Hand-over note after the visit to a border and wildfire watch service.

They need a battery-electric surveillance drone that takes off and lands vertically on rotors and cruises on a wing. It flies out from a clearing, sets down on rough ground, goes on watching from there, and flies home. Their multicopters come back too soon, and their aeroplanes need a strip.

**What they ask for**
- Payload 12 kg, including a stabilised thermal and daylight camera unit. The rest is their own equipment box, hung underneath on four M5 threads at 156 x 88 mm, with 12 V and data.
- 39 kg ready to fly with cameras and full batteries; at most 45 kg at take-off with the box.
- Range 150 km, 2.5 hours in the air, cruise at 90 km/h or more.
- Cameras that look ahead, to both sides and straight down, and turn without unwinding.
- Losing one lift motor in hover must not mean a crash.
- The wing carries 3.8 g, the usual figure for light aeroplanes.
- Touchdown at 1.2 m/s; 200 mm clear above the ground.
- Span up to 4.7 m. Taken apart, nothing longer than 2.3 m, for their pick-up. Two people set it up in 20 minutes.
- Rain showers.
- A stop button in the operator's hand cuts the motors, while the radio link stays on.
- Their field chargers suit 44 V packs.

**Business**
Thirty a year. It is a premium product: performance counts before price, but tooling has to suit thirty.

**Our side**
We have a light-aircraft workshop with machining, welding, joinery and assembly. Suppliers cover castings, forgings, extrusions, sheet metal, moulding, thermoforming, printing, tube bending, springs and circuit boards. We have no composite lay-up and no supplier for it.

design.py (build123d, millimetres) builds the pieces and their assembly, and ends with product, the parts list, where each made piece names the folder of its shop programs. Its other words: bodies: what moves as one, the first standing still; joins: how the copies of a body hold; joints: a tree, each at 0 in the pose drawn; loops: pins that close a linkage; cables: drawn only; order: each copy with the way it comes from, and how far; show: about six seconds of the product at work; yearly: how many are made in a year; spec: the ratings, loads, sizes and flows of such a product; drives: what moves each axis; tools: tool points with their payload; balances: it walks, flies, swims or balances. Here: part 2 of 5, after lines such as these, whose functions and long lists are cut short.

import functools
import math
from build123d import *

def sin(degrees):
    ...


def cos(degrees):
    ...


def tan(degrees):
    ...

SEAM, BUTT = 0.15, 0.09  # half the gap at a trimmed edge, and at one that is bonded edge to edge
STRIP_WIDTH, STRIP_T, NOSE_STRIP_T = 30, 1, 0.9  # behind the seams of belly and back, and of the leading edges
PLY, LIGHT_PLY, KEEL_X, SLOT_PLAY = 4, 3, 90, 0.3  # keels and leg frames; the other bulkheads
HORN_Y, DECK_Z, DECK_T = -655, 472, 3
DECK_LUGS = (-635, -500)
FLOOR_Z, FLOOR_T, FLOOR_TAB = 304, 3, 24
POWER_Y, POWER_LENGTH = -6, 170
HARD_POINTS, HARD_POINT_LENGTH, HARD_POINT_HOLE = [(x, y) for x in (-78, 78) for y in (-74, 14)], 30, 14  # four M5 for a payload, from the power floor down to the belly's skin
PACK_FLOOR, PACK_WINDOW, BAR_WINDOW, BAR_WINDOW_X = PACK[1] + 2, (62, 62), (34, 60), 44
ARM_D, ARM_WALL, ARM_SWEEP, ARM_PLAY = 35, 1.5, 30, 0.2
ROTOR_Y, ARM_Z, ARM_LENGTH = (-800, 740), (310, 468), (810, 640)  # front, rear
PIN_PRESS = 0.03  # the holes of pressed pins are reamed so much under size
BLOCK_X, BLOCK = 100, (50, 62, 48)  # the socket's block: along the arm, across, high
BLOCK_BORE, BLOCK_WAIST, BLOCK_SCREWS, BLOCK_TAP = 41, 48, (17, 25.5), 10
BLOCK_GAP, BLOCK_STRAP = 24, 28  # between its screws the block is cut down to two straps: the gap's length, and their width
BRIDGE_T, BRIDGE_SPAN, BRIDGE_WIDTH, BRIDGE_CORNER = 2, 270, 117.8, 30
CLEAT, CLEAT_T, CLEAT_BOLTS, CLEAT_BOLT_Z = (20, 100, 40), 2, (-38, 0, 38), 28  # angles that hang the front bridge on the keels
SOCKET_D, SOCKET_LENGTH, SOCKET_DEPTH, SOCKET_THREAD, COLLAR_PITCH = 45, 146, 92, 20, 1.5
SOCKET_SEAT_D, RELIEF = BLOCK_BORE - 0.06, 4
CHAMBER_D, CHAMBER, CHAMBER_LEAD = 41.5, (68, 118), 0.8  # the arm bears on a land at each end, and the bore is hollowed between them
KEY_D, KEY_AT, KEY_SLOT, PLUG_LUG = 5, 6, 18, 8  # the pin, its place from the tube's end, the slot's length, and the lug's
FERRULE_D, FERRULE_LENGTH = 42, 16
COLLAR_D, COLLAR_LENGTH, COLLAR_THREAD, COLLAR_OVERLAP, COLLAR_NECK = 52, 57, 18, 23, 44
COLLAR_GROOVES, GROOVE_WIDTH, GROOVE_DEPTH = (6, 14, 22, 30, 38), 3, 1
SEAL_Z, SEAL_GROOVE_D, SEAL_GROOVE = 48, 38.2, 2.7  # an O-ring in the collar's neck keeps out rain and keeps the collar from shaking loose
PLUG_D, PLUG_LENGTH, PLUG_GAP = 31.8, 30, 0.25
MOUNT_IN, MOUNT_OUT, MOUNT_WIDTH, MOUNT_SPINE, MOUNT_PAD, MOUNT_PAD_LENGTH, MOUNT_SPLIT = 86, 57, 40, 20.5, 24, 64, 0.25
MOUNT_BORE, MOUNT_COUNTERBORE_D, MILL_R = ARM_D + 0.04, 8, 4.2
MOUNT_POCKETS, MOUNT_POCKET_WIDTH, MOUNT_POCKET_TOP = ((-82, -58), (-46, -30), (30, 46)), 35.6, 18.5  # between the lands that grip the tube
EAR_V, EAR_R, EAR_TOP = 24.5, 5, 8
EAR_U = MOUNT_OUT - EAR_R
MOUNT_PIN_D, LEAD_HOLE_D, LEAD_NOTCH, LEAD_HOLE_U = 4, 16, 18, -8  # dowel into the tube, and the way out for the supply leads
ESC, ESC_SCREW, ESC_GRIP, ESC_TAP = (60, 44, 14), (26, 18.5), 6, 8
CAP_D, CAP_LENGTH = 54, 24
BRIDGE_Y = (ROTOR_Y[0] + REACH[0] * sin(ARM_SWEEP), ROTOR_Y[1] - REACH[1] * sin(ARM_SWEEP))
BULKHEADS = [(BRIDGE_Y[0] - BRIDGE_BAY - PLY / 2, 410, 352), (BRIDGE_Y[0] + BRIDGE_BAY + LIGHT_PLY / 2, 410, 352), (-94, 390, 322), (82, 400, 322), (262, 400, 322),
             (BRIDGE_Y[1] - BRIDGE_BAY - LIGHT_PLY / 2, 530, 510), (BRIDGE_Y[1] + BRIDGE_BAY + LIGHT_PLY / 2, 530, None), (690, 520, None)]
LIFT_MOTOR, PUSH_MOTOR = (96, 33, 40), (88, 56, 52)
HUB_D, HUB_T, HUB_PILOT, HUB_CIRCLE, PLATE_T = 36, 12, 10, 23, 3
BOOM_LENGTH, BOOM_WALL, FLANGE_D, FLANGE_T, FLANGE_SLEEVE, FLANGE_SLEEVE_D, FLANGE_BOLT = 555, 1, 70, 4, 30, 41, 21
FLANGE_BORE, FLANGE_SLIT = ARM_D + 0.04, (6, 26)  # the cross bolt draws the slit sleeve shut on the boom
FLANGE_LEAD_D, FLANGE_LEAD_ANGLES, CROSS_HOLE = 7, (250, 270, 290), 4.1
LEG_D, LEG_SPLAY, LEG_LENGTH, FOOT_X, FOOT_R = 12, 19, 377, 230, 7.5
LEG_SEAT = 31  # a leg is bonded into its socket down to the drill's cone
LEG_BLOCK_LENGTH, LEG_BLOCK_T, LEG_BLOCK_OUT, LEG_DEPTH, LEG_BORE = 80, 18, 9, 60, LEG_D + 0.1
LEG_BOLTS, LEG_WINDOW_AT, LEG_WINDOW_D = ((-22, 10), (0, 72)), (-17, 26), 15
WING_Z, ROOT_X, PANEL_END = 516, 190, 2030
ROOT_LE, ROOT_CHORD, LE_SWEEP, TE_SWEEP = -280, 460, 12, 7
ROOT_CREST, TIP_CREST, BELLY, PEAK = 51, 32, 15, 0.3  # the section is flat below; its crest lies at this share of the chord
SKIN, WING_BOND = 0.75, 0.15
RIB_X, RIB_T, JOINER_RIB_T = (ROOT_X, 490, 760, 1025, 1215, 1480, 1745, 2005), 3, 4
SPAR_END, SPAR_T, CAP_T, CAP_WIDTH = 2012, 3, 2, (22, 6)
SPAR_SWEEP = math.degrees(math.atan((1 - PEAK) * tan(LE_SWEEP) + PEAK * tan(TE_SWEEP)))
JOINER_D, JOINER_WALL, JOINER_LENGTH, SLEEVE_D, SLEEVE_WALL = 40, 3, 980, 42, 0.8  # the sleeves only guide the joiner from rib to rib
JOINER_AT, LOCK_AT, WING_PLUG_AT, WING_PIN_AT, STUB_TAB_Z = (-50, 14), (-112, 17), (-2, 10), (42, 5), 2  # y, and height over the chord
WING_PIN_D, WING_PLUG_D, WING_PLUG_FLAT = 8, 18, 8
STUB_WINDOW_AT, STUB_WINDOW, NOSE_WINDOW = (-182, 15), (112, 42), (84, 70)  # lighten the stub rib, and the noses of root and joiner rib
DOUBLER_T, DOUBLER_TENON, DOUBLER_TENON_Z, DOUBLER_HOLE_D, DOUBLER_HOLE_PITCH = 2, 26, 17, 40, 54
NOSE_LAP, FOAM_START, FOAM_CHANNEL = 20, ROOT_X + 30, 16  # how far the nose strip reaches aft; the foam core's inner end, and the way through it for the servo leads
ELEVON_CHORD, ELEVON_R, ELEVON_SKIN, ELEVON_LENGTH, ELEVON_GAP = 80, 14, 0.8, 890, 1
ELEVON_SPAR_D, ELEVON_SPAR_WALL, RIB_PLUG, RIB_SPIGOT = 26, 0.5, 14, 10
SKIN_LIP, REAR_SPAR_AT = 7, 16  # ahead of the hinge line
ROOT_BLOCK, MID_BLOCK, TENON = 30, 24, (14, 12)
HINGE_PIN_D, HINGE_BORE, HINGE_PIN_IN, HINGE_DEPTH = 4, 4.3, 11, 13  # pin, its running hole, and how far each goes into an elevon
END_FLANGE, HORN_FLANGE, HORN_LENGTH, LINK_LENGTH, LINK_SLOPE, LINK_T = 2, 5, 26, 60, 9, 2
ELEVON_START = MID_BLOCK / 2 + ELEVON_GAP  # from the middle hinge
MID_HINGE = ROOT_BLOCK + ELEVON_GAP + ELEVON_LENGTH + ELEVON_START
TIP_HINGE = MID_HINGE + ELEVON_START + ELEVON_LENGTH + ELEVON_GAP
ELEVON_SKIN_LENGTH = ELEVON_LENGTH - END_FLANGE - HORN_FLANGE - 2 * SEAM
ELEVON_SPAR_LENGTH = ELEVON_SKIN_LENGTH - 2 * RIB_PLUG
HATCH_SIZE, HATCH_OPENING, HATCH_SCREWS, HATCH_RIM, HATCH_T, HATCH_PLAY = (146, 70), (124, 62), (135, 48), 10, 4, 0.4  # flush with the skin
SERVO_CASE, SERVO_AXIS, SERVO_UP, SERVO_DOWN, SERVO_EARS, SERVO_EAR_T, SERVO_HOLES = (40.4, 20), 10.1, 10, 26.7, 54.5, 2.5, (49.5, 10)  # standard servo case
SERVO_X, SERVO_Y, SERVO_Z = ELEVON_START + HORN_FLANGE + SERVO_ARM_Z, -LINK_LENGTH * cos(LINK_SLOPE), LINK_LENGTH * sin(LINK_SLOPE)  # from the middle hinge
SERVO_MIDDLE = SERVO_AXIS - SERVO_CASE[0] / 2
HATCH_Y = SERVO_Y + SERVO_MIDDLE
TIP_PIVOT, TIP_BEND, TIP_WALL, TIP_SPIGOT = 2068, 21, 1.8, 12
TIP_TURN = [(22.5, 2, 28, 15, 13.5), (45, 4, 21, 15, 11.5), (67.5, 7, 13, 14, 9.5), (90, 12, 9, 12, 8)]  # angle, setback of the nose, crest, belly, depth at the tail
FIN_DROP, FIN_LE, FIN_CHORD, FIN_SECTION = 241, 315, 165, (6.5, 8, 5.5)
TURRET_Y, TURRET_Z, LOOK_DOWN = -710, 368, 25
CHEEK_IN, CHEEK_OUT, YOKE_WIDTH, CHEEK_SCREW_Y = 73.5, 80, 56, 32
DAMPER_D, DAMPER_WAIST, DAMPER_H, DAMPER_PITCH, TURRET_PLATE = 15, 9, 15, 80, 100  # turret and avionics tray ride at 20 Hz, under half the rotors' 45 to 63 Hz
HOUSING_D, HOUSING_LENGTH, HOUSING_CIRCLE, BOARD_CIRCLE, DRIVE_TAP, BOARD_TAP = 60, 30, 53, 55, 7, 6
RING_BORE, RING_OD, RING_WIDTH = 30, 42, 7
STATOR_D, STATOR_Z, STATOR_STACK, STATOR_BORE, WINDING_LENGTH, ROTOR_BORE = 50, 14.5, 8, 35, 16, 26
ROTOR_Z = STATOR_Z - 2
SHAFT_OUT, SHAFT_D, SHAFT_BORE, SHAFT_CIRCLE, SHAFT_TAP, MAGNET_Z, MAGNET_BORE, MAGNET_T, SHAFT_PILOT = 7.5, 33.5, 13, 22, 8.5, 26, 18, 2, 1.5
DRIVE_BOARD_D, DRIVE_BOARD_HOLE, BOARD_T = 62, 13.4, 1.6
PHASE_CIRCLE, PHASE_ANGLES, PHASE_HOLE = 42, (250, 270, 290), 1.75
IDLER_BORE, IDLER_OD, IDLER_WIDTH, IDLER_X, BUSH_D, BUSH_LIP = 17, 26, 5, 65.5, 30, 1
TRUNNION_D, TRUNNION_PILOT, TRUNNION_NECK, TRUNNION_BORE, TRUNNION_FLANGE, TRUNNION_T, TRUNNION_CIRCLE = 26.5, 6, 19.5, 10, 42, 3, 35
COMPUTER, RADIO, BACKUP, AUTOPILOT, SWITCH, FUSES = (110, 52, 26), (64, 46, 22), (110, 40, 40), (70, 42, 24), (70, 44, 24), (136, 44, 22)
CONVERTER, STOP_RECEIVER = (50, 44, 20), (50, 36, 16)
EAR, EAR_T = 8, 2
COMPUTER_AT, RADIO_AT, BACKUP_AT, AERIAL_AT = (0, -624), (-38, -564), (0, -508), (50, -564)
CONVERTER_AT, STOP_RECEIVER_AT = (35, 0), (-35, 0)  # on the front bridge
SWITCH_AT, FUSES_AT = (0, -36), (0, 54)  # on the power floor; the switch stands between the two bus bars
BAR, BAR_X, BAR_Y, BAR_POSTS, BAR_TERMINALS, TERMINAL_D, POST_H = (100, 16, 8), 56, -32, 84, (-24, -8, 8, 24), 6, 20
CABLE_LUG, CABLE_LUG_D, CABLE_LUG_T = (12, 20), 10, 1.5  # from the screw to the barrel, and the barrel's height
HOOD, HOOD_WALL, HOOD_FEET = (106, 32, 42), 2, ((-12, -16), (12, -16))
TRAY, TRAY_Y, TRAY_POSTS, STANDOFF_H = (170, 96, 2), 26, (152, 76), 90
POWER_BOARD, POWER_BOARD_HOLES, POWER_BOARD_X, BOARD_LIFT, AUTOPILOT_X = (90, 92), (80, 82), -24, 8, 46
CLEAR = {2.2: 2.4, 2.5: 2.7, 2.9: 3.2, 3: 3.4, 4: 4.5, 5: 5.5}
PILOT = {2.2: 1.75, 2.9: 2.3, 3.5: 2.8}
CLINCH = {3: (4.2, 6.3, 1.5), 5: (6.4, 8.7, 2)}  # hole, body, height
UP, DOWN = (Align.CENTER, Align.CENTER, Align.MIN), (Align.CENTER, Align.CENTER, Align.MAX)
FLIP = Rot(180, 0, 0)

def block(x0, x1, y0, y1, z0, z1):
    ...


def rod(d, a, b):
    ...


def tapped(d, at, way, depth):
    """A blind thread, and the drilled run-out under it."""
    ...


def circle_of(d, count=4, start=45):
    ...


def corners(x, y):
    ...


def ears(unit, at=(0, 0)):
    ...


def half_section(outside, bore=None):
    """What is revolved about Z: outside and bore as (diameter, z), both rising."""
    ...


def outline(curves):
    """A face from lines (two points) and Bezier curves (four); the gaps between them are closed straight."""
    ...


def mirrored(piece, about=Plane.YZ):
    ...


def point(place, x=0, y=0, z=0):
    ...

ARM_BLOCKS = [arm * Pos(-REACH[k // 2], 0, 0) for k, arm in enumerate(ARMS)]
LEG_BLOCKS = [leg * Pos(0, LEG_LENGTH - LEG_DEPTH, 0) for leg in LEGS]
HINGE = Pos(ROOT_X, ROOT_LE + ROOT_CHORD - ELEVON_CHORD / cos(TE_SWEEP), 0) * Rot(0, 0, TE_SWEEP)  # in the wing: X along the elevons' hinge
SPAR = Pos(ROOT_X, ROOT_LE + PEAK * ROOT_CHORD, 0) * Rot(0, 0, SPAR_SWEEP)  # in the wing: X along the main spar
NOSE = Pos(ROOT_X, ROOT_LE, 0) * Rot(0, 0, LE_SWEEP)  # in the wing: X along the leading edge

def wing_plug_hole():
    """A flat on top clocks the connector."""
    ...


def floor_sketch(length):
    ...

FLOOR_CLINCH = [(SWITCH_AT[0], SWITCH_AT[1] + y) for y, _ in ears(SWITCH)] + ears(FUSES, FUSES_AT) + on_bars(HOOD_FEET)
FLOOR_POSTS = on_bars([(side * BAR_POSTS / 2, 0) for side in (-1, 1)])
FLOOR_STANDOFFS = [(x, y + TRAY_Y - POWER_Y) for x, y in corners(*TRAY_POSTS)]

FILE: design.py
def make_power_floor():
    with BuildPart() as floor:
        with BuildSketch():
            add(floor_sketch(POWER_LENGTH))
            with Locations(FUSES_AT):
                RectangleRounded(FUSES[0] - 15, FUSES[1] + 1, 3, mode=Mode.SUBTRACT)
            with Locations((-BAR_WINDOW_X, BAR_Y), (BAR_WINDOW_X, BAR_Y)):
                RectangleRounded(*BAR_WINDOW, 10, mode=Mode.SUBTRACT)
            with Locations(HARD_POINTS):
                Circle(CLINCH[5][0] / 2, mode=Mode.SUBTRACT)
            with Locations(FLOOR_CLINCH):
                Circle(CLINCH[3][0] / 2, mode=Mode.SUBTRACT)
            with Locations(FLOOR_POSTS + FLOOR_STANDOFFS):
                Circle(CLEAR[4] / 2, mode=Mode.SUBTRACT)
        extrude(amount=FLOOR_T / 2, both=True)
    return floor.part


DECK_CLINCH = ears(COMPUTER, COMPUTER_AT) + ears(RADIO, RADIO_AT) + ears(BACKUP, BACKUP_AT)
DECK_SCREWS = [(x, y) for x in (-KEEL_X, KEEL_X) for y in DECK_LUGS]


def make_nose_deck():
    """Carries the turret and the mission equipment, and lifts out with them."""
    side = [(KEEL_X + 7, BULKHEADS[0][0] - 8), (KEEL_X + 7, HORN_Y), (56, TURRET_Y - 56)]
    with BuildPart() as deck:
        with BuildSketch() as plan:
            Polygon([(-x, y) for x, y in side] + side[::-1], align=None)
            fillet(plan.vertices(), 8)
            with Locations((0, TURRET_Y)):
                Circle(HOUSING_D / 2, mode=Mode.SUBTRACT)
                with Locations(corners(DAMPER_PITCH, DAMPER_PITCH)):
                    Circle(CLEAR[4] / 2, mode=Mode.SUBTRACT)
            for unit, at in ((COMPUTER, COMPUTER_AT), (RADIO, RADIO_AT), (BACKUP, BACKUP_AT)):
                with Locations(at):
                    RectangleRounded(unit[0] - 6, unit[1] - 4, 8, mode=Mode.SUBTRACT)
            with Locations(AERIAL_AT):
                Circle(AERIAL[0] / 2 - 7, mode=Mode.SUBTRACT)
            with Locations(DECK_CLINCH):
                Circle(CLINCH[3][0] / 2, mode=Mode.SUBTRACT)
            with Locations(DECK_SCREWS):
                Circle(CLEAR[4] / 2, mode=Mode.SUBTRACT)
        extrude(amount=DECK_T / 2, both=True)
    return deck.part


TRAY_CLINCH = [(AUTOPILOT_X, x) for x, _ in ears(AUTOPILOT)]
TRAY_STANDOFFS = [(POWER_BOARD_X + x, y) for x, y in corners(*POWER_BOARD_HOLES)]


def make_avionics_tray():
    with BuildPart() as tray:
        with BuildSketch():
            RectangleRounded(TRAY[0], TRAY[1], 6)
            with Locations((POWER_BOARD_X, 0)):
                RectangleRounded(64, 66, 12, mode=Mode.SUBTRACT)
            with Locations(TRAY_CLINCH + TRAY_STANDOFFS):
                Circle(CLINCH[3][0] / 2, mode=Mode.SUBTRACT)
            with Locations(corners(*TRAY_POSTS)):
                Circle(CLEAR[4] / 2, mode=Mode.SUBTRACT)
        extrude(amount=TRAY[2] / 2, both=True)
    return tray.part


def make_bus_bar():
    with BuildPart() as bar:
        with BuildSketch():
            RectangleRounded(BAR[0], BAR[1], 3)
            with Locations([(x, 0) for x in BAR_TERMINALS]):
                Circle(TERMINAL_D / 2, mode=Mode.SUBTRACT)  # M6
            with GridLocations(BAR_POSTS, 0, 2, 1):
                Circle(CLEAR[4] / 2, mode=Mode.SUBTRACT)
        extrude(amount=BAR[2] / 2, both=True)
    return bar.part


def make_bus_hood():
    """Shuts one bar in. The lugs' barrels stand in its holes and can't turn; it slides up the leads to bare the screws."""
    middle = (0, CABLE_LUG[0] / 2 - 1)
    with BuildPart() as hood:
        with BuildSketch():
            with Locations(middle):
                RectangleRounded(HOOD[0], HOOD[1], 4)
        extrude(amount=HOOD[2])
        with BuildSketch():
            with Locations([(x, y + 2) for x, y in HOOD_FEET]):
                SlotCenterToCenter(4, EAR + 2, rotation=90)
            with Locations(HOOD_FEET):
                Circle(CLEAR[3] / 2, mode=Mode.SUBTRACT)
        extrude(amount=EAR_T)
        with BuildSketch():
            with Locations(middle):
                RectangleRounded(HOOD[0] - 2 * HOOD_WALL, HOOD[1] - 2 * HOOD_WALL, 2)
        extrude(amount=HOOD[2] - HOOD_WALL, mode=Mode.SUBTRACT)
        with Locations([(x, CABLE_LUG[0]) for x in BAR_TERMINALS]):
            Hole(CABLE_LUG_D / 2 + 0.3)
    return hood.part


def make_power_board():
    with BuildPart() as board:
        with BuildSketch():
            Rectangle(*POWER_BOARD)
            with Locations(corners(*POWER_BOARD_HOLES)):
                Circle(1.6, mode=Mode.SUBTRACT)
        extrude(amount=BOARD_T)
    return board.part


# ---------------------------------------------------------------- arms, boom and legs

BLOCK_HOLES = corners(2 * BLOCK_SCREWS[0], 2 * BLOCK_SCREWS[1])
BRIDGE_HOLES = [(p.X, p.Y - BRIDGE_Y[0]) for place in ARM_BLOCKS[:2] for p in (point(place, *hole) for hole in BLOCK_HOLES)]
BRIDGE_CLINCH = ears(CONVERTER, CONVERTER_AT) + ears(STOP_RECEIVER, STOP_RECEIVER_AT)
CLEAT_X = KEEL_X + PLY / 2
CLEAT_HOLES = [(x - CLEAT_X, y) for x, y in BRIDGE_HOLES if 0 < x - CLEAT_X < CLEAT[0]]


def make_bridge_plate():  # two of these and two blocks carry a pair of arms across the pod
    with BuildPart() as plate:
        with BuildSketch() as plan:
            Rectangle(BRIDGE_SPAN, BRIDGE_WIDTH)
            chamfer(plan.vertices(), BRIDGE_CORNER)
            fillet(plan.vertices(), 8)
            with GridLocations(0, 76, 1, 2):
                SlotOverall(120, 20, mode=Mode.SUBTRACT)
            with Locations(BRIDGE_HOLES):
                Circle(CLEAR[4] / 2, mode=Mode.SUBTRACT)
            with Locations(BRIDGE_CLINCH):
                Circle(CLINCH[3][0] / 2, mode=Mode.SUBTRACT)
        extrude(amount=BRIDGE_T / 2, both=True)
    return plate.part


def make_right_cleat():  # takes the front arms' twist from two of the block's screws into the keel above the bridge
    with BuildPart() as cleat:
        with BuildSketch(Plane.XZ):
            Rectangle(CLEAT[0], CLEAT_T, align=Align.MIN)
            Rectangle(CLEAT_T, CLEAT[2], align=Align.MIN)
        extrude(amount=CLEAT[1] / 2, both=True)
        with Locations(CLEAT_HOLES):
            Hole(CLEAR[4] / 2)
        add([rod(CLEAR[4], (0, y, CLEAT_BOLT_Z), (CLEAT_T, y, CLEAT_BOLT_Z)) for y in CLEAT_BOLTS], mode=Mode.SUBTRACT)
    return cleat.part


def make_left_cleat():
    return mirrored(make_right_cleat())


def socket_block_sketch():
    with BuildSketch() as face:
        RectangleRounded(BLOCK[1], BLOCK[2], 1.5)
        with GridLocations(BLOCK_WAIST + 20, 0, 2, 1):
            RectangleRounded(20, 18, 6.5, mode=Mode.SUBTRACT)
    return face.sketch


def make_socket_block():  # Z along the arm, Y up
    with BuildPart() as socket_block:
        extrude(socket_block_sketch(), BLOCK[0] / 2, both=True)
        Hole(BLOCK_BORE / 2)
        chamfer(socket_block.edges().filter_by(GeomType.CIRCLE).filter_by(lambda e: e.radius > 20), 0.5)
        with GridLocations(BLOCK_STRAP + BLOCK[1], 0, 2, 1):
            Box(BLOCK[1], BLOCK[2], BLOCK_GAP, mode=Mode.SUBTRACT)
        for side in (-1, 1):
            add([tapped(4, (v, side * BLOCK[2] / 2, u), (0, -side, 0), BLOCK_TAP) for u, v in BLOCK_HOLES], mode=Mode.SUBTRACT)
        add(rod(KEY_D - PIN_PRESS, (0, 0, KEY_AT - BLOCK[0] / 2), (0, BLOCK[2], KEY_AT - BLOCK[0] / 2)), mode=Mode.SUBTRACT)
    return socket_block.part


ARM_BORE, ARM_INSIDE, THREAD_Z, SOCKET_FLOOR = ARM_D + ARM_PLAY, ARM_D - 2 * ARM_WALL, SOCKET_LENGTH - SOCKET_THREAD, SOCKET_LENGTH - SOCKET_DEPTH
SOCKET_RELIEF_D = SOCKET_D - 2.4
SOCKET_OUTSIDE = [(SOCKET_SEAT_D - 2, 0), (SOCKET_SEAT_D, 1), (SOCKET_SEAT_D, BLOCK[0]), (SOCKET_D - 1, BLOCK[0]), (SOCKET_D, BLOCK[0] + 0.5),
                  (SOCKET_D, THREAD_Z - RELIEF), (SOCKET_RELIEF_D, THREAD_Z - RELIEF), (SOCKET_RELIEF_D, THREAD_Z), (SOCKET_D, THREAD_Z),
                  (SOCKET_D, SOCKET_LENGTH - 1.2), (SOCKET_RELIEF_D, SOCKET_LENGTH)]
SOCKET_INSIDE = [(ARM_INSIDE + 2, 0), (ARM_INSIDE, 1), (ARM_INSIDE, SOCKET_FLOOR - 0.5), (ARM_BORE, SOCKET_FLOOR - 0.5), (ARM_BORE, SOCKET_LENGTH - 1), (ARM_BORE + 2, SOCKET_LENGTH)]
SOCKET_CHAMBER = [(ARM_BORE, CHAMBER[0] - CHAMBER_LEAD), (ARM_BORE + 2 * CHAMBER_LEAD, CHAMBER[0]), (CHAMBER_D, CHAMBER[0]), (CHAMBER_D, CHAMBER[1])]


def make_arm_socket():  # M45 x 1.5 at its mouth
    with BuildPart() as socket:
        revolve(half_section(SOCKET_OUTSIDE, SOCKET_INSIDE), Axis.Z)
        revolve(half_section(SOCKET_CHAMBER), Axis.Z, mode=Mode.SUBTRACT)
        add(rod(KEY_D - PIN_PRESS, (0, 0, SOCKET_FLOOR + KEY_AT), (-SOCKET_D, 0, SOCKET_FLOOR + KEY_AT)), mode=Mode.SUBTRACT)
        with BuildSketch(Plane.YZ):
            SlotOverall(2 * KEY_SLOT, KEY_D + 0.1, rotation=90)
        extrude(amount=-SOCKET_D, mode=Mode.SUBTRACT)
    return socket.part


COLLAR_SHOULDER, COLLAR_BORE, COLLAR_MOUTH = COLLAR_OVERLAP + FERRULE_LENGTH, SOCKET_D - COLLAR_PITCH, ARM_D + 0.6
COLLAR_OUTSIDE = [(COLLAR_D - 2, 0), (COLLAR_D, 1), (COLLAR_D, COLLAR_LENGTH - 12), (COLLAR_NECK, COLLAR_LENGTH)]
COLLAR_INSIDE = [(SOCKET_D + 1, 0), (SOCKET_D, 0.5), (SOCKET_D, COLLAR_THREAD), (SOCKET_D + 0.6, COLLAR_THREAD), (SOCKET_D + 0.6, COLLAR_OVERLAP + 1),
                 (COLLAR_BORE, COLLAR_OVERLAP + 1), (COLLAR_BORE, COLLAR_SHOULDER), (COLLAR_MOUTH, COLLAR_SHOULDER), (COLLAR_MOUTH, COLLAR_LENGTH)]


def make_arm_collar():  # screws on the socket and draws the arm's ferrule against its mouth
    with BuildPart() as collar:
        revolve(half_section(COLLAR_OUTSIDE, COLLAR_INSIDE), Axis.Z)
        with BuildSketch(Plane.XZ):
            with Locations([(COLLAR_D / 2, z) for z in COLLAR_GROOVES]):
                Rectangle(2 * GROOVE_DEPTH, GROOVE_WIDTH)
        revolve(axis=Axis.Z, mode=Mode.SUBTRACT)
        with Locations((0, 0, SEAL_Z)):
            Cylinder(SEAL_GROOVE_D / 2, SEAL_GROOVE, mode=Mode.SUBTRACT)
    return collar.part


FERRULE_OUTSIDE = [(FERRULE_D - 1, 0), (FERRULE_D, 0.5), (FERRULE_D, FERRULE_LENGTH - 0.5), (FERRULE_D - 1, FERRULE_LENGTH)]
FERRULE_INSIDE = [(ARM_BORE + 1, 0), (ARM_BORE, 0.5), (ARM_BORE, FERRULE_LENGTH - 0.5), (ARM_BORE + 1, FERRULE_LENGTH)]


def make_ferrule():
    with BuildPart() as ferrule:
        revolve(half_section(FERRULE_OUTSIDE, FERRULE_INSIDE), Axis.Z)
    return ferrule.part


def tube(d, wall, start, end):
    """A length of tube along X."""
    return rod(d, (start, 0, 0), (end, 0, 0)) - rod(d - 2 * wall, (start, 0, 0), (end, 0, 0))


def make_arm(length):
    """The origin lies between the motors."""
    with BuildPart() as arm:
        add(tube(ARM_D, ARM_WALL, MOUNT_OUT - length, MOUNT_OUT))
        with BuildSketch():
            with Locations((MOUNT_OUT - length, 0)):
                SlotOverall(2 * KEY_SLOT, KEY_D + 0.1)
        extrude(amount=ARM_D, mode=Mode.SUBTRACT)
        Hole(MOUNT_PIN_D / 2 + 0.05)
        add(rod(LEAD_HOLE_D, (LEAD_HOLE_U, -ARM_D, 0), (LEAD_HOLE_U, ARM_D, 0)), mode=Mode.SUBTRACT)
    return arm.part


def make_front_arm():
    return make_arm(ARM_LENGTH[0])


def make_rear_arm():
    return make_arm(ARM_LENGTH[1])


MOUNT_COUNTERBORE = MOUNT_PAD - 5
MOUNT_ESC_HOLES = [(-side * ESC_SCREW[0], side) for side in (-1, 1)]


def mount_plan():
    with BuildSketch() as plan:
        with Locations(((MOUNT_OUT - MOUNT_IN) / 2, 0)):
            Rectangle(MOUNT_IN + MOUNT_OUT, MOUNT_WIDTH)
        with GridLocations(2 * EAR_U, 0, 2, 1):
            SlotCenterToCenter(2 * EAR_V, 2 * EAR_R, rotation=90)
        fillet([v for v in plan.vertices() if abs(abs(v.Y) - MOUNT_WIDTH / 2) < 0.01 and -MOUNT_IN + 1 < v.X < EAR_U], MILL_R)
    return plan.sketch


def mount_pockets():
    with BuildSketch() as pockets:
        for start, end in MOUNT_POCKETS:
            with Locations(((start + end) / 2, 0)):
                RectangleRounded(end - start, MOUNT_POCKET_WIDTH, 6.5)
    return pockets.sketch


def make_motor_mount():
    """Half of the block at an arm's end. It carries one motor; its twin, turned over, clamps it on the tube."""
    with BuildPart() as mount:
        with BuildSketch(Plane.XY.offset(MOUNT_SPLIT)):
            add(mount_plan())
        extrude(amount=EAR_TOP - MOUNT_SPLIT)
        add(block(-MOUNT_IN, MOUNT_OUT, -MOUNT_WIDTH / 2, MOUNT_WIDTH / 2, EAR_TOP, MOUNT_SPINE))
        add(block(-MOUNT_PAD_LENGTH / 2, MOUNT_PAD_LENGTH / 2, -MOUNT_WIDTH / 2, MOUNT_WIDTH / 2, EAR_TOP, MOUNT_PAD))
        add(rod(MOUNT_BORE, (-MOUNT_IN, 0, 0), (MOUNT_OUT, 0, 0)), mode=Mode.SUBTRACT)
        extrude(mount_pockets(), MOUNT_POCKET_TOP, mode=Mode.SUBTRACT)
        with Locations((LEAD_HOLE_U, 0)):
            Box(LEAD_NOTCH, 2 * MOUNT_WIDTH, LEAD_HOLE_D, mode=Mode.SUBTRACT)
        with Locations(circle_of(LIFT_MOTOR[2])):
            Hole(CLEAR[4] / 2)
            Cylinder(MOUNT_COUNTERBORE_D / 2, MOUNT_COUNTERBORE, align=UP, mode=Mode.SUBTRACT)
        Hole((MOUNT_PIN_D - PIN_PRESS) / 2)
        for v, d in ((EAR_V, CLEAR[4]), (-EAR_V, 4)):  # clear on one side, M4 on the other
            with Locations((-EAR_U, v), (EAR_U, v)):
                Hole(d / 2)
        add([tapped(3, (u, side * MOUNT_WIDTH / 2, ESC_SCREW[1]), (0, -side, 0), ESC_TAP) for u, side in MOUNT_ESC_HOLES], mode=Mode.SUBTRACT)
    return mount.part


def make_end_cap():
    with BuildPart() as cap:
        with BuildSketch(Plane.XZ):
            add(outline([[(CAP_D / 2, 0), (CAP_D / 2, 0.6 * CAP_LENGTH), (0.25 * CAP_D, 0.9 * CAP_LENGTH), (2.5, CAP_LENGTH)],
                         [(2.5, CAP_LENGTH - 1.6), (0.25 * CAP_D - 1, 0.9 * CAP_LENGTH - 1.6), (CAP_D / 2 - 1.6, 0.55 * CAP_LENGTH), (CAP_D / 2 - 1.6, 2)],
                         [(PLUG_D / 2 - 1.6, 2), (PLUG_D / 2 - 1.6, -12)], [(PLUG_D / 2 - 0.6, -12), (PLUG_D / 2, -11)], [(PLUG_D / 2, 0), (CAP_D / 2, 0)]]))
        revolve(axis=Axis.Z)
    return cap.part


def make_propeller_plate():
    with BuildPart() as plate:
        with BuildSketch():
            Circle(HUB_D / 2 - 1)
            Circle(4, mode=Mode.SUBTRACT)
            with Locations(circle_of(HUB_CIRCLE)):
                Circle(CLEAR[3] / 2, mode=Mode.SUBTRACT)
        extrude(amount=PLATE_T / 2, both=True)
    return plate.part


def make_tail_boom():
    with BuildPart() as boom:
        add(tube(ARM_D, BOOM_WALL, 0, BOOM_LENGTH))
        with Locations((FLANGE_BOLT, 0)):
            Hole(CROSS_HOLE / 2)
    return boom.part


FLANGE_TOP = FLANGE_T + FLANGE_SLEEVE
FLANGE_OUTSIDE = [(FLANGE_D - 1, 0), (FLANGE_D, 0.5), (FLANGE_D, FLANGE_T), (FLANGE_SLEEVE_D, FLANGE_T), (FLANGE_SLEEVE_D, FLANGE_TOP - 0.5), (FLANGE_SLEEVE_D - 1, FLANGE_TOP)]
FLANGE_INSIDE = [(25, 0), (25, FLANGE_T), (FLANGE_BORE, FLANGE_T), (FLANGE_BORE, FLANGE_TOP - 1), (FLANGE_BORE + 2, FLANGE_TOP)]
FLANGE_LEADS = [(PUSH_MOTOR[2] / 2 * cos(a), PUSH_MOTOR[2] / 2 * sin(a)) for a in FLANGE_LEAD_ANGLES]


def make_pusher_flange():
    with BuildPart() as flange:
        revolve(half_section(FLANGE_OUTSIDE, FLANGE_INSIDE), Axis.Z)
        with Locations(circle_of(PUSH_MOTOR[2])):
            Hole(CLEAR[4] / 2)
        with Locations(FLANGE_LEADS):
            Hole(FLANGE_LEAD_D / 2)
        with Locations((0, 0, FLANGE_TOP)):
            Box(FLANGE_SLIT[0], FLANGE_D, FLANGE_SLIT[1], align=DOWN, mode=Mode.SUBTRACT)
        add(rod(CROSS_HOLE, (-FLANGE_D, 0, FLANGE_T + FLANGE_BOLT), (FLANGE_D, 0, FLANGE_T + FLANGE_BOLT)), mode=Mode.SUBTRACT)
    return flange.part


LEG_BLOCK_IN = (point(LEG_BLOCKS[0]).X - KEEL_X - PLY / 2 - 0.1) / cos(LEG_SPLAY)


def make_leg():  # a glass-fibre rod that springs on landing: the four take a sink rate of 1.5 m/s at 700 N/mm2
    with BuildPart() as leg:
        Cylinder(LEG_D / 2, LEG_LENGTH, align=UP)
    return leg.part


def leg_socket_sketch():
    with BuildSketch() as face:
        Polygon((-LEG_BLOCK_IN, 0), (LEG_BLOCK_OUT, 0), (LEG_BLOCK_OUT, LEG_BLOCK_LENGTH), (LEG_BLOCK_LENGTH * tan(LEG_SPLAY) - LEG_BLOCK_IN, LEG_BLOCK_LENGTH), align=None)
        fillet(face.vertices(), 4)
    return face.sketch


def make_leg_socket():  # fills the corner between a keel and a frame
    with BuildPart() as socket:
        extrude(leg_socket_sketch(), LEG_BLOCK_T / 2, both=True)
        with Locations(LEG_BOLTS):
            Hole(CLEAR[4] / 2)
        with Locations(LEG_WINDOW_AT):
            Hole(LEG_WINDOW_D / 2)
        revolve(Rot(-90, 0, 0) * half_section([(LEG_BORE, 0), (LEG_BORE, LEG_DEPTH), (0.2, LEG_DEPTH + (LEG_BORE / 2 - 0.1) * tan(LEG_SEAT))]), Axis.Y, mode=Mode.SUBTRACT)
    return socket.part


# ---------------------------------------------------------------- wing: heights from the chord plane

WING_TAIL = (ELEVON_CHORD + SKIN_LIP) / cos(TE_SWEEP)  # of the chord, behind the skins
SPAR_LENGTH = (SPAR_END - ROOT_X) / cos(SPAR_SWEEP)
SPAR_FLOOR = SKIN - BELLY + 0.1  # underside of the lower cap
SPAR_DROOP = math.degrees(math.atan((ROOT_CREST - TIP_CREST) / (PANEL_END - ROOT_X) * cos(SPAR_SWEEP)))
REAR_SPAR = (SKIN - BELLY + 0.1, BELLY - SKIN + 1.45)
RIB_TAB = 10
NOSE_STRIP = (JOINER_RIB_T + 6, (SPAR_END - ROOT_X) / cos(LE_SWEEP))  # its ends, along the leading edge
ELEVON_TAPER = math.degrees(math.asin((ELEVON_R - 0.55) / ELEVON_CHORD))


def leading_edge(x):
    return ROOT_LE + (x - ROOT_X) * tan(LE_SWEEP)


def chord_at(x):
    return ROOT_CHORD - (x - ROOT_X) * (tan(LE_SWEEP) - tan(TE_SWEEP))


def crest_at(x):
    return ROOT_CREST + (TIP_CREST - ROOT_CREST) * (x - ROOT_X) / (PANEL_END - ROOT_X)


def cap_top(x):
    return crest_at(x) - SKIN - WING_BOND


def rib_thickness(k):
    return JOINER_RIB_T if k < 2 else RIB_T


def ahead_of_hinge(x, distance):
    """The y, at x, of the line that runs this far ahead of the hinge."""
    return leading_edge(x) + chord_at(x) - (ELEVON_CHORD + distance) / cos(TE_SWEEP)


def foil(nose, chord, crest, belly, rear, tail, wall=0):
    """The curves of a section, or of the face that lies wall inside it: over the back to the nose, then along the belly."""
    peak, back, top, low, edge = nose + PEAK * chord, nose + chord - tail, crest - wall, wall - belly, rear - wall
    flat = nose + 0.18 * chord
    return [[(back, edge), (0.7 * back + 0.3 * peak, (2 * edge + top) / 3), (0.4 * back + 0.6 * peak, top), (peak, top)],
            [(peak, top), (nose + 0.12 * chord, top), (nose + wall, 0.5 * top), (nose + wall, 0)],
            [(nose + wall, 0), (nose + wall, 0.6 * low), (nose + 0.06 * chord, low), (flat, low)],
            [(flat, low), (back, -edge)]]


def whole_foil(nose, chord, crest, belly, rear, tail, wall=0):
    """A section with its trailing wedge; a room ends where the wedge gets too thin."""
    end, half = (nose + chord - 0.4 * tail, 0.4 * rear + 0.3 - wall) if wall else (nose + chord, 0.5)
    return outline(foil(nose, chord, crest, belly, rear, tail, wall) + [[(end, -half), (end, half)]])


def wing_section(x):
    return leading_edge(x), chord_at(x), crest_at(x), BELLY, BELLY, WING_TAIL


def wing_loft(start, end, wall=0):
    return Solid.make_loft([(Plane.YZ.offset(x) * whole_foil(*wing_section(x), wall)).outer_wire() for x in (start, end)], ruled=True)


def make_skin(curves, side):
    with BuildPart() as skin:
        for x in (ROOT_X + SEAM, PANEL_END - SEAM):
            with BuildSketch(Plane.YZ.offset(x)):
                add(outline(foil(*wing_section(x))[curves] + [curve[::-1] for curve in foil(*wing_section(x), SKIN)[curves][::-1]]))
        loft(ruled=True)
        split(bisect_by=Plane.XY.offset(side * BUTT), keep=Keep.TOP if side > 0 else Keep.BOTTOM)
    return skin.part


HATCH = HINGE * Pos(MID_HINGE, HATCH_Y, 0)


def hatch_sketch(grow=0):
    with BuildSketch() as plan:
        RectangleRounded(HATCH_SIZE[0] + 2 * grow, HATCH_SIZE[1] + 2 * grow, 6 + grow)
    return plan.sketch


def arm_slots_sketch():
    """Where the two servo arms come through the upper skin."""
    with BuildSketch() as slots:
        with Locations([(side * (ELEVON_START + HORN_FLANGE / 2), -SERVO_MIDDLE) for side in (-1, 1)]):
            SlotOverall(30, 8, rotation=90)
    return slots.sketch


@functools.cache
def make_right_upper_skin():
    with BuildPart() as skin:
        add(make_skin(slice(0, 2), 1))
        with BuildSketch(Plane(HATCH)):
            add(arm_slots_sketch())
        extrude(amount=ROOT_CREST, mode=Mode.SUBTRACT)
    return skin.part


@functools.cache
def make_right_lower_skin():
    with BuildPart() as skin:
        add(make_skin(slice(2, 4), -1))
        with BuildSketch(Plane(HATCH)):
            add(hatch_sketch(HATCH_PLAY))
        extrude(amount=-2 * BELLY, mode=Mode.SUBTRACT)
    return skin.part


def make_left_upper_skin():
    return mirrored(make_right_upper_skin())


def make_left_lower_skin():
    return mirrored(make_right_lower_skin())


STRIP_WALL = SKIN + WING_BOND

@functools.cache
def make_right_nose_strip():  # both skins are bonded onto it; drawn along the leading edge
    with BuildPart() as strip:
        add(NOSE.inverse() * wing_loft(ROOT_X, PANEL_END, STRIP_WALL))
        add(block(*NOSE_STRIP, -1, NOSE_LAP, -50, 50), mode=Mode.INTERSECT)
        add(NOSE.inverse() * wing_loft(ROOT_X, PANEL_END, STRIP_WALL + NOSE_STRIP_T), mode=Mode.SUBTRACT)
    return strip.part


def make_left_nose_strip():
    return mirrored(make_right_nose_strip())


def rib_holes(x):
    """Lightening holes, which also pass the servo leads: y, height, diameter."""
    return [(leading_edge(x) + share * chord_at(x), (full * crest_at(x) - BELLY) / 2, round(full * crest_at(x) + BELLY - 17))
            for share, full in ((0.17, 0.85), (0.43, 0.9), (0.56, 0.7))]


def make_rib(k):  # drawn in y and height
    t = rib_thickness(k)
    x = RIB_X[k] + t / 2
    spar_y, width = leading_edge(x) + PEAK * chord_at(x), CAP_WIDTH[0] + (CAP_WIDTH[1] - CAP_WIDTH[0]) * (x - ROOT_X) / (SPAR_END - ROOT_X)
    skew, end = t * tan(SPAR_SWEEP) + 0.4, ahead_of_hinge(RIB_X[k], REAR_SPAR_AT + SPAR_T) - 0.05
    holes = rib_holes(x)
    if k < 2:  # these two pass the wing's bending from the spar to the sleeve
        holes = [(*JOINER_AT, SLEEVE_D + SLOT_PLAY)]
        holes += [(*LOCK_AT, CLINCH[5][0]), (*WING_PIN_AT, WING_PIN_D - PIN_PRESS)] if k == 0 else rib_holes(x)[2:]
    with BuildPart() as rib:
        with BuildSketch():
            add(outline(foil(*wing_section(RIB_X[k] + t), SKIN + WING_BOND)))
            with Locations((end, 0)):
                Rectangle(50, 100, align=(Align.MIN, Align.CENTER), mode=Mode.SUBTRACT)
                Rectangle(2 * SPAR_T, RIB_TAB)
            with Locations((spar_y, (crest_at(x) - BELLY) / 2)):
                Rectangle(SPAR_T / cos(SPAR_SWEEP) + skew - 0.2, 100, align=(Align.CENTER, Align.MAX), mode=Mode.SUBTRACT)
            for z, align in ((cap_top(x) - CAP_T - 0.1, Align.MIN), (SPAR_FLOOR + CAP_T + 0.1, Align.MAX)):
                with Locations((spar_y, z)):
                    Rectangle(width / cos(SPAR_SWEEP) + skew, 20, align=(Align.CENTER, align), mode=Mode.SUBTRACT)
            for y, z, d in holes:
                with Locations((y, z)):
                    Circle(d / 2, mode=Mode.SUBTRACT)
            if k < 2:  # a window in the nose, and the mortise for the doublers
                y, z, d = rib_holes(x)[0]
                with Locations((y - 3, z - 1)):
                    SlotOverall(NOSE_WINDOW[k], d, mode=Mode.SUBTRACT)
                with Locations((spar_y, DOUBLER_TENON_Z)):
                    Rectangle((SPAR_T + 2 * DOUBLER_T + 0.2) / cos(SPAR_SWEEP) + skew, DOUBLER_TENON + 0.2, mode=Mode.SUBTRACT)
            if k == 0:
                with Locations(WING_PLUG_AT):
                    add(wing_plug_hole(), mode=Mode.SUBTRACT)
            else:  # the nose strip runs past
                with Locations((leading_edge(RIB_X[k] + t) + NOSE_LAP + 1, 0)):
                    Rectangle(50, 100, align=(Align.MAX, Align.CENTER), mode=Mode.SUBTRACT)
        extrude(amount=t / 2, both=True)
    return rib.part


def make_root_rib():
    return make_rib(0)


def make_joiner_rib():
    return make_rib(1)


def make_inner_rib():
    return make_rib(2)


def make_inner_servo_rib():
    return make_rib(3)


def make_outer_servo_rib():
    return make_rib(4)


def make_middle_rib():
    return make_rib(5)


def make_outer_rib():
    return make_rib(6)


def make_tip_rib():
    return make_rib(7)


def make_spar_web():  # drawn along the spar
    bottom = SPAR_FLOOR + CAP_T + 0.1
    with BuildPart() as web:
        with BuildSketch():
            Polygon((0.5, bottom), (SPAR_LENGTH, bottom), (SPAR_LENGTH, cap_top(SPAR_END) - CAP_T - 0.1), (0.5, cap_top(ROOT_X) - CAP_T - 0.1), align=None)
            for k, x in enumerate(RIB_X):
                t = rib_thickness(k)
                with Locations(((x + t / 2 - ROOT_X) / cos(SPAR_SWEEP), (crest_at(x + t / 2) - BELLY) / 2 - 0.1)):
                    Rectangle(t / cos(SPAR_SWEEP) + SPAR_T * tan(SPAR_SWEEP) + 0.3, 100, align=(Align.CENTER, Align.MIN), mode=Mode.SUBTRACT)
        extrude(amount=SPAR_T / 2, both=True)
    return web.part


DOUBLER_X, DOUBLER_Y = (RIB_X[1] - ROOT_X + JOINER_RIB_T) / 2, (SPAR_T + DOUBLER_T) / 2 + 0.1
DOUBLER_LENGTH = (RIB_X[1] - ROOT_X - JOINER_RIB_T) / cos(SPAR_SWEEP) - DOUBLER_T * tan(SPAR_SWEEP) - 0.4


def make_web_doubler():  # on both sides of the web between the first two ribs; its tenons bear the joiner's couple in their mortises
    bottom, half = SPAR_FLOOR + CAP_T + 0.1, DOUBLER_LENGTH / 2
    with BuildPart() as doubler:
        with BuildSketch():
            Polygon((-half, bottom), (half, bottom), (half, cap_top(RIB_X[1]) - CAP_T - 0.1), (-half, cap_top(ROOT_X + JOINER_RIB_T) - CAP_T - 0.1), align=None)
            with Locations((0, DOUBLER_TENON_Z)):
                Rectangle(DOUBLER_LENGTH + 2 * JOINER_RIB_T, DOUBLER_TENON)
                with GridLocations(DOUBLER_HOLE_PITCH, 0, 5, 1):
                    Circle(DOUBLER_HOLE_D / 2, mode=Mode.SUBTRACT)
        extrude(amount=DOUBLER_T / 2, both=True)
    return doubler.part


CAPS = [SPAR * Pos(0, 0, SPAR_FLOOR + CAP_T / 2), SPAR * Pos(0, 0, cap_top(ROOT_X)) * Rot(0, SPAR_DROOP, 0) * Pos(0, 0, -CAP_T / 2)]  # lower and upper


def cap_sketch(grow=0):
    start, root, tip = CAP_WIDTH[0] / 2 * tan(SPAR_SWEEP) + 0.2, CAP_WIDTH[0] / 2 + grow, CAP_WIDTH[1] / 2 + grow
    with BuildSketch() as plan:
        Polygon((start, -root), (SPAR_LENGTH, -tip), (SPAR_LENGTH, tip), (start, root), align=None)
    return plan.sketch


def make_spar_cap():
    with BuildPart() as cap:
        extrude(cap_sketch(), CAP_T / 2, both=True)
    return cap.part


def make_rear_spar():  # drawn along the hinge
    with BuildPart() as spar:
        with BuildSketch():
            with Locations((-1.5, REAR_SPAR[0])):
                Rectangle(TIP_HINGE, REAR_SPAR[1] - REAR_SPAR[0], align=(Align.MIN, Align.MIN))
            for k, x in enumerate(RIB_X):
                t = rib_thickness(k)
                with Locations(((x + t / 2 - ROOT_X) / cos(TE_SWEEP) - (REAR_SPAR_AT + SPAR_T / 2) * tan(TE_SWEEP), 0)):
                    Rectangle(t / cos(TE_SWEEP) + SPAR_T * tan(TE_SWEEP) + 0.3, RIB_TAB + SLOT_PLAY, mode=Mode.SUBTRACT)
            with Locations((ROOT_BLOCK / 2 + 2, 0), (MID_HINGE, 0)):
                Rectangle(TENON[0] + SLOT_PLAY, TENON[1] + SLOT_PLAY, mode=Mode.SUBTRACT)
        extrude(amount=SPAR_T / 2, both=True)
    return spar.part


def lead_way():
    """The servo leads' way through the wing, from the plug by three ribs' holes: x, y, height."""
    return [*((x, *WING_PLUG_AT) for x in (ROOT_X + WING_PLUG_LENGTH, ROOT_X + 60)), *((RIB_X[n], *rib_holes(RIB_X[n])[hole][:2]) for n, hole in ((1, 2), (2, 1), (3, 1)))]


@functools.cache
def make_right_foam_core():
    """Poured bay by bay between the spars as the upper skin closes in its jig; it keeps the wide, flat panels from buckling.
    The nose, which its curve stiffens, and the servo bay stay empty; a waxed rod leaves the leads' way"""
    with BuildPart() as foam:
        add(wing_loft(FOAM_START, RIB_X[-1], SKIN + 0.05))
        add(HINGE * block(-50, 2000, -REAR_SPAR_AT - SPAR_T - 0.1, 200, -60, 60), mode=Mode.SUBTRACT)
        add([block(x - 0.1, x + rib_thickness(k) + 0.1, -400, 500, -60, 60) for k, x in enumerate(RIB_X) if k], mode=Mode.SUBTRACT)
        add(SPAR * block(-50, 2000, -400, SPAR_T / 2 + 0.1, -60, 60), mode=Mode.SUBTRACT)
        add(SPAR * block(-50, 2000, -DOUBLER_Y - DOUBLER_T / 2 - 0.1, DOUBLER_Y + DOUBLER_T / 2 + 0.1, -60, 60) & block(0, RIB_X[1], -400, 500, -60, 60), mode=Mode.SUBTRACT)
        for cap, way_out in zip(CAPS, (-1, 1)):
            add(extrude(cap * Pos(0, 0, -way_out * (CAP_T / 2 + 0.1)) * cap_sketch(0.1), 10, dir=(0, 0, way_out), mode=Mode.PRIVATE), mode=Mode.SUBTRACT)
        add(block(RIB_X[3], RIB_X[4], -400, 500, -60, 60), mode=Mode.SUBTRACT)
        add(rod(SLEEVE_D + 0.2, (ROOT_X, *JOINER_AT), (WING_SLEEVE[1] + 1, *JOINER_AT)), mode=Mode.SUBTRACT)
        add(Solid.make_loft([Wire.make_circle(FOAM_CHANNEL / 2, Plane((x + 1, y, z), x_dir=(0, 1, 0), z_dir=(1, 0, 0))) for x, y, z in lead_way()], ruled=True), mode=Mode.SUBTRACT)
    return foam.part


def make_left_foam_core():
    return mirrored(make_right_foam_core())


def make_joiner():  # its bolt lies fore and aft, where the tube's bending leaves no stress
    with BuildPart() as joiner:
        add(tube(JOINER_D, JOINER_WALL, -JOINER_LENGTH / 2, JOINER_LENGTH / 2))
        Hole(CROSS_HOLE / 2)
    return joiner.part


POD_SLEEVE = 2 * ROOT_X - 0.6


def make_pod_sleeve():
    with BuildPart() as sleeve:
        add(tube(SLEEVE_D, SLEEVE_WALL, -POD_SLEEVE / 2, POD_SLEEVE / 2))
        Hole(CROSS_HOLE / 2)
    return sleeve.part


WING_SLEEVE = (ROOT_X + 0.3, RIB_X[1] + JOINER_RIB_T + 2)


def make_wing_sleeve():
    with BuildPart() as sleeve:
        add(tube(SLEEVE_D, SLEEVE_WALL, 0, WING_SLEEVE[1] - WING_SLEEVE[0]))
    return sleeve.part


def elevon_section(wall=0, end=ELEVON_CHORD):
    """Round about the hinge and tapering aft."""
    r = ELEVON_R - wall
    end = min(end, r / sin(ELEVON_TAPER) - 0.1)
    y, z, edge = r * sin(ELEVON_TAPER), r * cos(ELEVON_TAPER), (r - end * sin(ELEVON_TAPER)) / cos(ELEVON_TAPER)
    with BuildSketch() as section:
        with BuildLine():
            ThreePointArc((y, z), (-r, 0), (y, -z))
            Polyline((y, -z), (end, -edge), (end, edge), (y, z))
        make_face()
    return section.sketch


def make_elevon_skin():  # upper and lower alike
    with BuildPart() as skin:
        with BuildSketch(Plane.YZ):
            add(elevon_section())
            add(elevon_section(ELEVON_SKIN), mode=Mode.SUBTRACT)
            with Locations((0, BUTT)):
                Rectangle(200, 50, align=(Align.CENTER, Align.MAX), mode=Mode.SUBTRACT)
        extrude(amount=ELEVON_SKIN_LENGTH / 2, both=True)
    return skin.part


def make_elevon_spar():
    with BuildPart() as spar:
        add(tube(ELEVON_SPAR_D, ELEVON_SPAR_WALL, -ELEVON_SPAR_LENGTH / 2, ELEVON_SPAR_LENGTH / 2))
    return spar.part


def make_elevon_rib(flange=END_FLANGE, horn=False):  # plugs the ends of skins and spar, and runs on the hinge pin
    with BuildPart() as rib:
        with BuildSketch(Plane.YZ):
            add(elevon_section())
            if horn:  # raked forward, so that it clears the skin's lip
                Polygon((28, 7), (3, HORN_LENGTH + 4), (-4, HORN_LENGTH - 3), (5, 10), align=None)
                with Locations((0, HORN_LENGTH)):
                    Circle(5.5)
        extrude(amount=flange)
        with BuildSketch(Plane.YZ.offset(flange)):
            add(elevon_section(ELEVON_SKIN + 0.15, 58))
            with Locations((29, 0)):
                SlotOverall(26, 8, mode=Mode.SUBTRACT)
        extrude(amount=RIB_PLUG)
        add(tube(ELEVON_SPAR_D - 2 * ELEVON_SPAR_WALL - 0.3, 2.5, flange + RIB_PLUG, flange + RIB_PLUG + RIB_SPIGOT))
        add(rod(HINGE_BORE, (0, 0, 0), (HINGE_DEPTH, 0, 0)), mode=Mode.SUBTRACT)
        if horn:
            add(rod(4, (0, 0, HORN_LENGTH), (flange, 0, HORN_LENGTH)), mode=Mode.SUBTRACT)  # M3 insert
    return rib.part


def make_right_horn_rib():
    return make_elevon_rib(HORN_FLANGE, True)


def make_left_horn_rib():
    return mirrored(make_right_horn_rib())


def hinge_wedge(start, end, tenon=None):
    """A fixed length of trailing edge, along the hinge, that reaches between the skins to the rear spar."""
    with BuildPart() as wedge:
        with BuildSketch(Plane.YZ.offset(start)):
            add(elevon_section())
            with Locations((-REAR_SPAR_AT + 0.1, 0)):
                Rectangle(REAR_SPAR_AT, 2 * (BELLY - SKIN - 0.4), align=(Align.MIN, Align.CENTER))
        extrude(amount=end - start)
        if tenon is not None:
            with Locations((tenon, -REAR_SPAR_AT - 3, 0)):
                Box(TENON[0], 8, TENON[1])
    return wedge.part


def make_root_hinge():  # its pin is shut in by the pod; with the wing off, pliers draw it and both elevons come away
    with BuildPart() as hinge:
        add(hinge_wedge(-5, ROOT_BLOCK, ROOT_BLOCK / 2 + 2))
        split(bisect_by=Plane((2 * SEAM, 0, 0), z_dir=(cos(TE_SWEEP), -sin(TE_SWEEP), 0)))
        add([rod(HINGE_BORE, (0, 0, 0), (ROOT_BLOCK, 0, 0)), rod(14, (-5, 0, 0), (10, 0, 0))], mode=Mode.SUBTRACT)
    return hinge.part


def make_middle_hinge():
    with BuildPart() as hinge:
        add(hinge_wedge(-MID_BLOCK / 2, MID_BLOCK / 2, 0))
        add(rod(HINGE_BORE, (-MID_BLOCK, 0, 0), (MID_BLOCK, 0, 0)), mode=Mode.SUBTRACT)
    return hinge.part


def tip_body(start, wall=0):
    """The end of the wing, the bend and the fin, or the room in them."""
    def turned(angle, setback, crest, belly, rear):
        plane = Plane((TIP_PIVOT + TIP_BEND * sin(angle), 0, TIP_BEND * (cos(angle) - 1)), x_dir=(0, 1, 0), z_dir=(cos(angle), 0, -sin(angle)))
        nose, chord = leading_edge(TIP_PIVOT) + setback, chord_at(TIP_PIVOT) - 0.7 * setback
        return (plane * whole_foil(nose, chord, crest, belly, rear, WING_TAIL, wall)).outer_wire()

    bend = [turned(0, 0, crest_at(TIP_PIVOT), BELLY, BELLY), *(turned(*row) for row in TIP_TURN)]
    foot = Plane((TIP_PIVOT + TIP_BEND, 0, wall - FIN_DROP), x_dir=(0, 1, 0), z_dir=(0, 0, -1)) * whole_foil(FIN_LE, FIN_CHORD, *FIN_SECTION, 0.3 * FIN_CHORD, wall)
    return wing_loft(start, TIP_PIVOT, wall).fuse(Solid.make_loft(bend), Solid.make_loft([bend[-1], foot.outer_wire()], ruled=True))


def spigot(x, length, wall, short):
    """The wing's section, carried inboard along the hinge; it ends short of the hinge line."""
    section = Plane.YZ.offset(x) * whole_foil(*wing_section(x), wall)
    return Solid.extrude(section, (-length, -length * tan(TE_SWEEP), 0)) & (HINGE * block(1700, 2000, -400, -short, -50, 50))


@functools.cache
def make_right_tip():
    face, inset = PANEL_END + SEAM, SKIN + WING_BOND
    with BuildPart() as tip:
        add(tip_body(face))
        add(spigot(face, TIP_SPIGOT, inset, 25))  # into the skins
        add((HINGE * hinge_wedge(TIP_HINGE, TIP_HINGE + 40)) & block(1900, face, 0, 600, -50, 50))
        add(tip_body(face + 5, TIP_WALL), mode=Mode.SUBTRACT)
        add(spigot(face + 6, TIP_SPIGOT + 7, inset + TIP_WALL, 27), mode=Mode.SUBTRACT)
        add(HINGE * rod(HINGE_PIN_D + 0.2, (TIP_HINGE, 0, 0), (TIP_HINGE + 14, 0, 0)), mode=Mode.SUBTRACT)
        with Locations((TIP_PIVOT + TIP_BEND - 1, FIN_LE + PEAK * FIN_CHORD, -FIN_DROP)):
            Cylinder(2.5, 8, mode=Mode.SUBTRACT)  # drain
    return tip.part


def make_left_tip():
    return mirrored(make_right_tip())


HATCH_SEAT, HATCH_SINK = HATCH_T - BELLY, 2.4


def make_hatch_frame():  # bonded inside the lower skin; z from the chord plane
    with BuildPart() as frame:
        with BuildSketch(Plane.XY.offset(SKIN - BELLY + 0.1)):
            add(hatch_sketch(HATCH_RIM))
            add(hatch_sketch(HATCH_PLAY), mode=Mode.SUBTRACT)
        extrude(amount=HATCH_T)
        with BuildSketch(Plane.XY.offset(HATCH_SEAT)):  # the ledge that the hatch is drawn against
            add(hatch_sketch(3))
            RectangleRounded(*HATCH_OPENING, 3, mode=Mode.SUBTRACT)
        extrude(amount=3)
        with Locations([(x, y, HATCH_SEAT) for x, y in corners(*HATCH_SCREWS)]):
            Cylinder(4, 9, align=UP)
            Hole(PILOT[2.9] / 2)
    return frame.part


def make_servo_hatch():  # carries the servos of both elevons; z from the chord plane
    with BuildPart() as hatch:
        with BuildSketch(Plane.XY.offset(-BELLY)):
            add(hatch_sketch())
        extrude(amount=HATCH_T)
        with BuildSketch(Plane.XY.offset(HATCH_SEAT)):
            RectangleRounded(HATCH_OPENING[0] - 2, HATCH_OPENING[1] - 2, 3)
        extrude(amount=-1.5, mode=Mode.SUBTRACT)
        Hole(2)  # drain
        with Locations([Pos(x, y, -BELLY) * FLIP for x, y in corners(*HATCH_SCREWS)]):
            CounterBoreHole(CLEAR[2.9] / 2, 3.1, HATCH_SINK)
        for side in (-1, 1):  # a fork for each servo
            with Locations((side * (SERVO_X - SERVO_EAR_T - 5), 0, -BELLY)):
                Box(10, SERVO_HOLES[0] + 8.4, BELLY + SERVO_Z + 9, align=UP)
            with Locations((side * (SERVO_X - SERVO_EAR_T - 5), 0, SERVO_Z)):
                Box(10, SERVO_CASE[0] + 0.8, SERVO_CASE[1] + 1, mode=Mode.SUBTRACT)
            add([rod(PILOT[3.5], (side * SERVO_X, y, SERVO_Z + z), (side * (SERVO_X - 14), y, SERVO_Z + z)) for y, z in corners(*SERVO_HOLES)], mode=Mode.SUBTRACT)
    return hatch.part


def make_pushrod():
    with BuildPart() as link:
        with BuildSketch():
            SlotCenterToCenter(LINK_LENGTH, 9)
            with GridLocations(LINK_LENGTH, 0, 2, 1):
                Circle(2, mode=Mode.SUBTRACT)
        extrude(amount=LINK_T / 2, both=True)
    return link.part


# ---------------------------------------------------------------- turret: from the middle of the ball, looking along -Y

WINDING_Z = STATOR_Z - (WINDING_LENGTH - STATOR_STACK) / 2
HOUSING_OUTSIDE = [(HOUSING_D - 1, 0), (HOUSING_D, 0.5), (HOUSING_D, HOUSING_LENGTH - 0.3), (HOUSING_D - 0.6, HOUSING_LENGTH)]
HOUSING_INSIDE = [(RING_OD + 0.8, 0), (RING_OD, 0.4), (RING_OD, RING_WIDTH), (RING_OD - 3, RING_WIDTH), (RING_OD - 3, WINDING_Z - 1), (STATOR_D - 2, WINDING_Z - 1),
                  (STATOR_D - 2, STATOR_Z), (STATOR_D + 0.05, STATOR_Z), (STATOR_D + 0.05, HOUSING_LENGTH - 0.3), (STATOR_D + 0.65, HOUSING_LENGTH)]
BOARD_SCREWS = circle_of(BOARD_CIRCLE, 3, 90)
PHASE_PINS = [(PHASE_CIRCLE / 2 * cos(a), PHASE_CIRCLE / 2 * sin(a)) for a in PHASE_ANGLES]


def make_drive_housing():  # seats for the four-point bearing and the stator
    with BuildPart() as housing:
        revolve(half_section(HOUSING_OUTSIDE, HOUSING_INSIDE), Axis.Z)
        add([tapped(3, (x, y, 0), (0, 0, 1), DRIVE_TAP) for x, y in circle_of(HOUSING_CIRCLE)], mode=Mode.SUBTRACT)
        add([tapped(2.5, (x, y, HOUSING_LENGTH), (0, 0, -1), BOARD_TAP) for x, y in BOARD_SCREWS], mode=Mode.SUBTRACT)
    return housing.part


SHAFT_TOP, ROTOR_SEAT, MAGNET_SEAT = MAGNET_Z + MAGNET_T, ROTOR_BORE - 0.03, MAGNET_BORE - 0.05
SHAFT_OUTSIDE = [(SHAFT_D - 1, -SHAFT_OUT), (SHAFT_D, 0.5 - SHAFT_OUT), (SHAFT_D, 0), (RING_BORE, 0), (RING_BORE, RING_WIDTH - 0.7), (RING_BORE - 1, RING_WIDTH - 0.2),
                 (ROTOR_SEAT, RING_WIDTH - 0.2), (ROTOR_SEAT, MAGNET_Z - 0.5), (ROTOR_SEAT - 1, MAGNET_Z), (MAGNET_SEAT, MAGNET_Z), (MAGNET_SEAT, SHAFT_TOP - 0.3), (MAGNET_SEAT - 0.6, SHAFT_TOP)]
SHAFT_INSIDE = [(SHAFT_BORE, -SHAFT_OUT), (SHAFT_BORE, SHAFT_TOP)]


def make_drive_shaft():
    with BuildPart() as shaft:
        revolve(half_section(SHAFT_OUTSIDE, SHAFT_INSIDE), Axis.Z)
        add([tapped(3, (x, y, -SHAFT_OUT), (0, 0, 1), SHAFT_TAP) for x, y in circle_of(SHAFT_CIRCLE)], mode=Mode.SUBTRACT)
    return shaft.part


SPACER_OUTSIDE = [(SHAFT_D - 0.5, RING_WIDTH), (SHAFT_D - 0.5, ROTOR_Z)]
SPACER_INSIDE = [(ROTOR_BORE + 1, RING_WIDTH), (ROTOR_BORE, RING_WIDTH + 0.5), (ROTOR_BORE, ROTOR_Z)]


def make_rotor_spacer():  # between the bearing's inner ring and the rotor
    with BuildPart() as spacer:
        revolve(half_section(SPACER_OUTSIDE, SPACER_INSIDE), Axis.Z)
    return spacer.part


def make_drive_board():  # three-phase driver, controller and angle sensor of one axis
    with BuildPart() as board:
        with BuildSketch():
            Circle(DRIVE_BOARD_D / 2)
            Circle(DRIVE_BOARD_HOLE / 2, mode=Mode.SUBTRACT)
            with Locations(BOARD_SCREWS):
                Circle(CLEAR[2.5] / 2, mode=Mode.SUBTRACT)
            with Locations(PHASE_PINS):
                Circle(PHASE_HOLE / 2, mode=Mode.SUBTRACT)
        extrude(amount=BOARD_T)
    return board.part


TRUNNION_SHOULDER = CHEEK_OUT - IDLER_X - IDLER_WIDTH
TRUNNION_END = TRUNNION_SHOULDER + IDLER_WIDTH + 0.5
TRUNNION_OUTSIDE = [(TRUNNION_FLANGE, -TRUNNION_T), (TRUNNION_FLANGE, 0), (TRUNNION_D, 0), (TRUNNION_D, TRUNNION_PILOT - 0.5), (TRUNNION_D - 1, TRUNNION_PILOT),
                    (TRUNNION_NECK, TRUNNION_PILOT), (TRUNNION_NECK, TRUNNION_SHOULDER), (IDLER_BORE, TRUNNION_SHOULDER), (IDLER_BORE, TRUNNION_END - 0.5), (IDLER_BORE - 1, TRUNNION_END)]
TRUNNION_INSIDE = [(TRUNNION_BORE, -TRUNNION_T), (TRUNNION_BORE, TRUNNION_END)]
TRUNNION = Pos(CHEEK_OUT, 0, 0) * Rot(0, -90, 0)
TRUNNION_SCREWS = circle_of(TRUNNION_CIRCLE, 3, 60)


def make_trunnion():  # the idle side of the tilt axis, hollow for the cable
    with BuildPart() as trunnion:
        revolve(half_section(TRUNNION_OUTSIDE, TRUNNION_INSIDE), Axis.Z)
        with Locations(TRUNNION_SCREWS):
            Hole(CLEAR[2.9] / 2)
    return trunnion.part


BUSH_OUTSIDE = [(BUSH_D - 0.6, -BUSH_LIP), (BUSH_D, 0.3 - BUSH_LIP), (BUSH_D, IDLER_WIDTH)]
BUSH_BORE = IDLER_OD + 0.03  # room for retaining compound
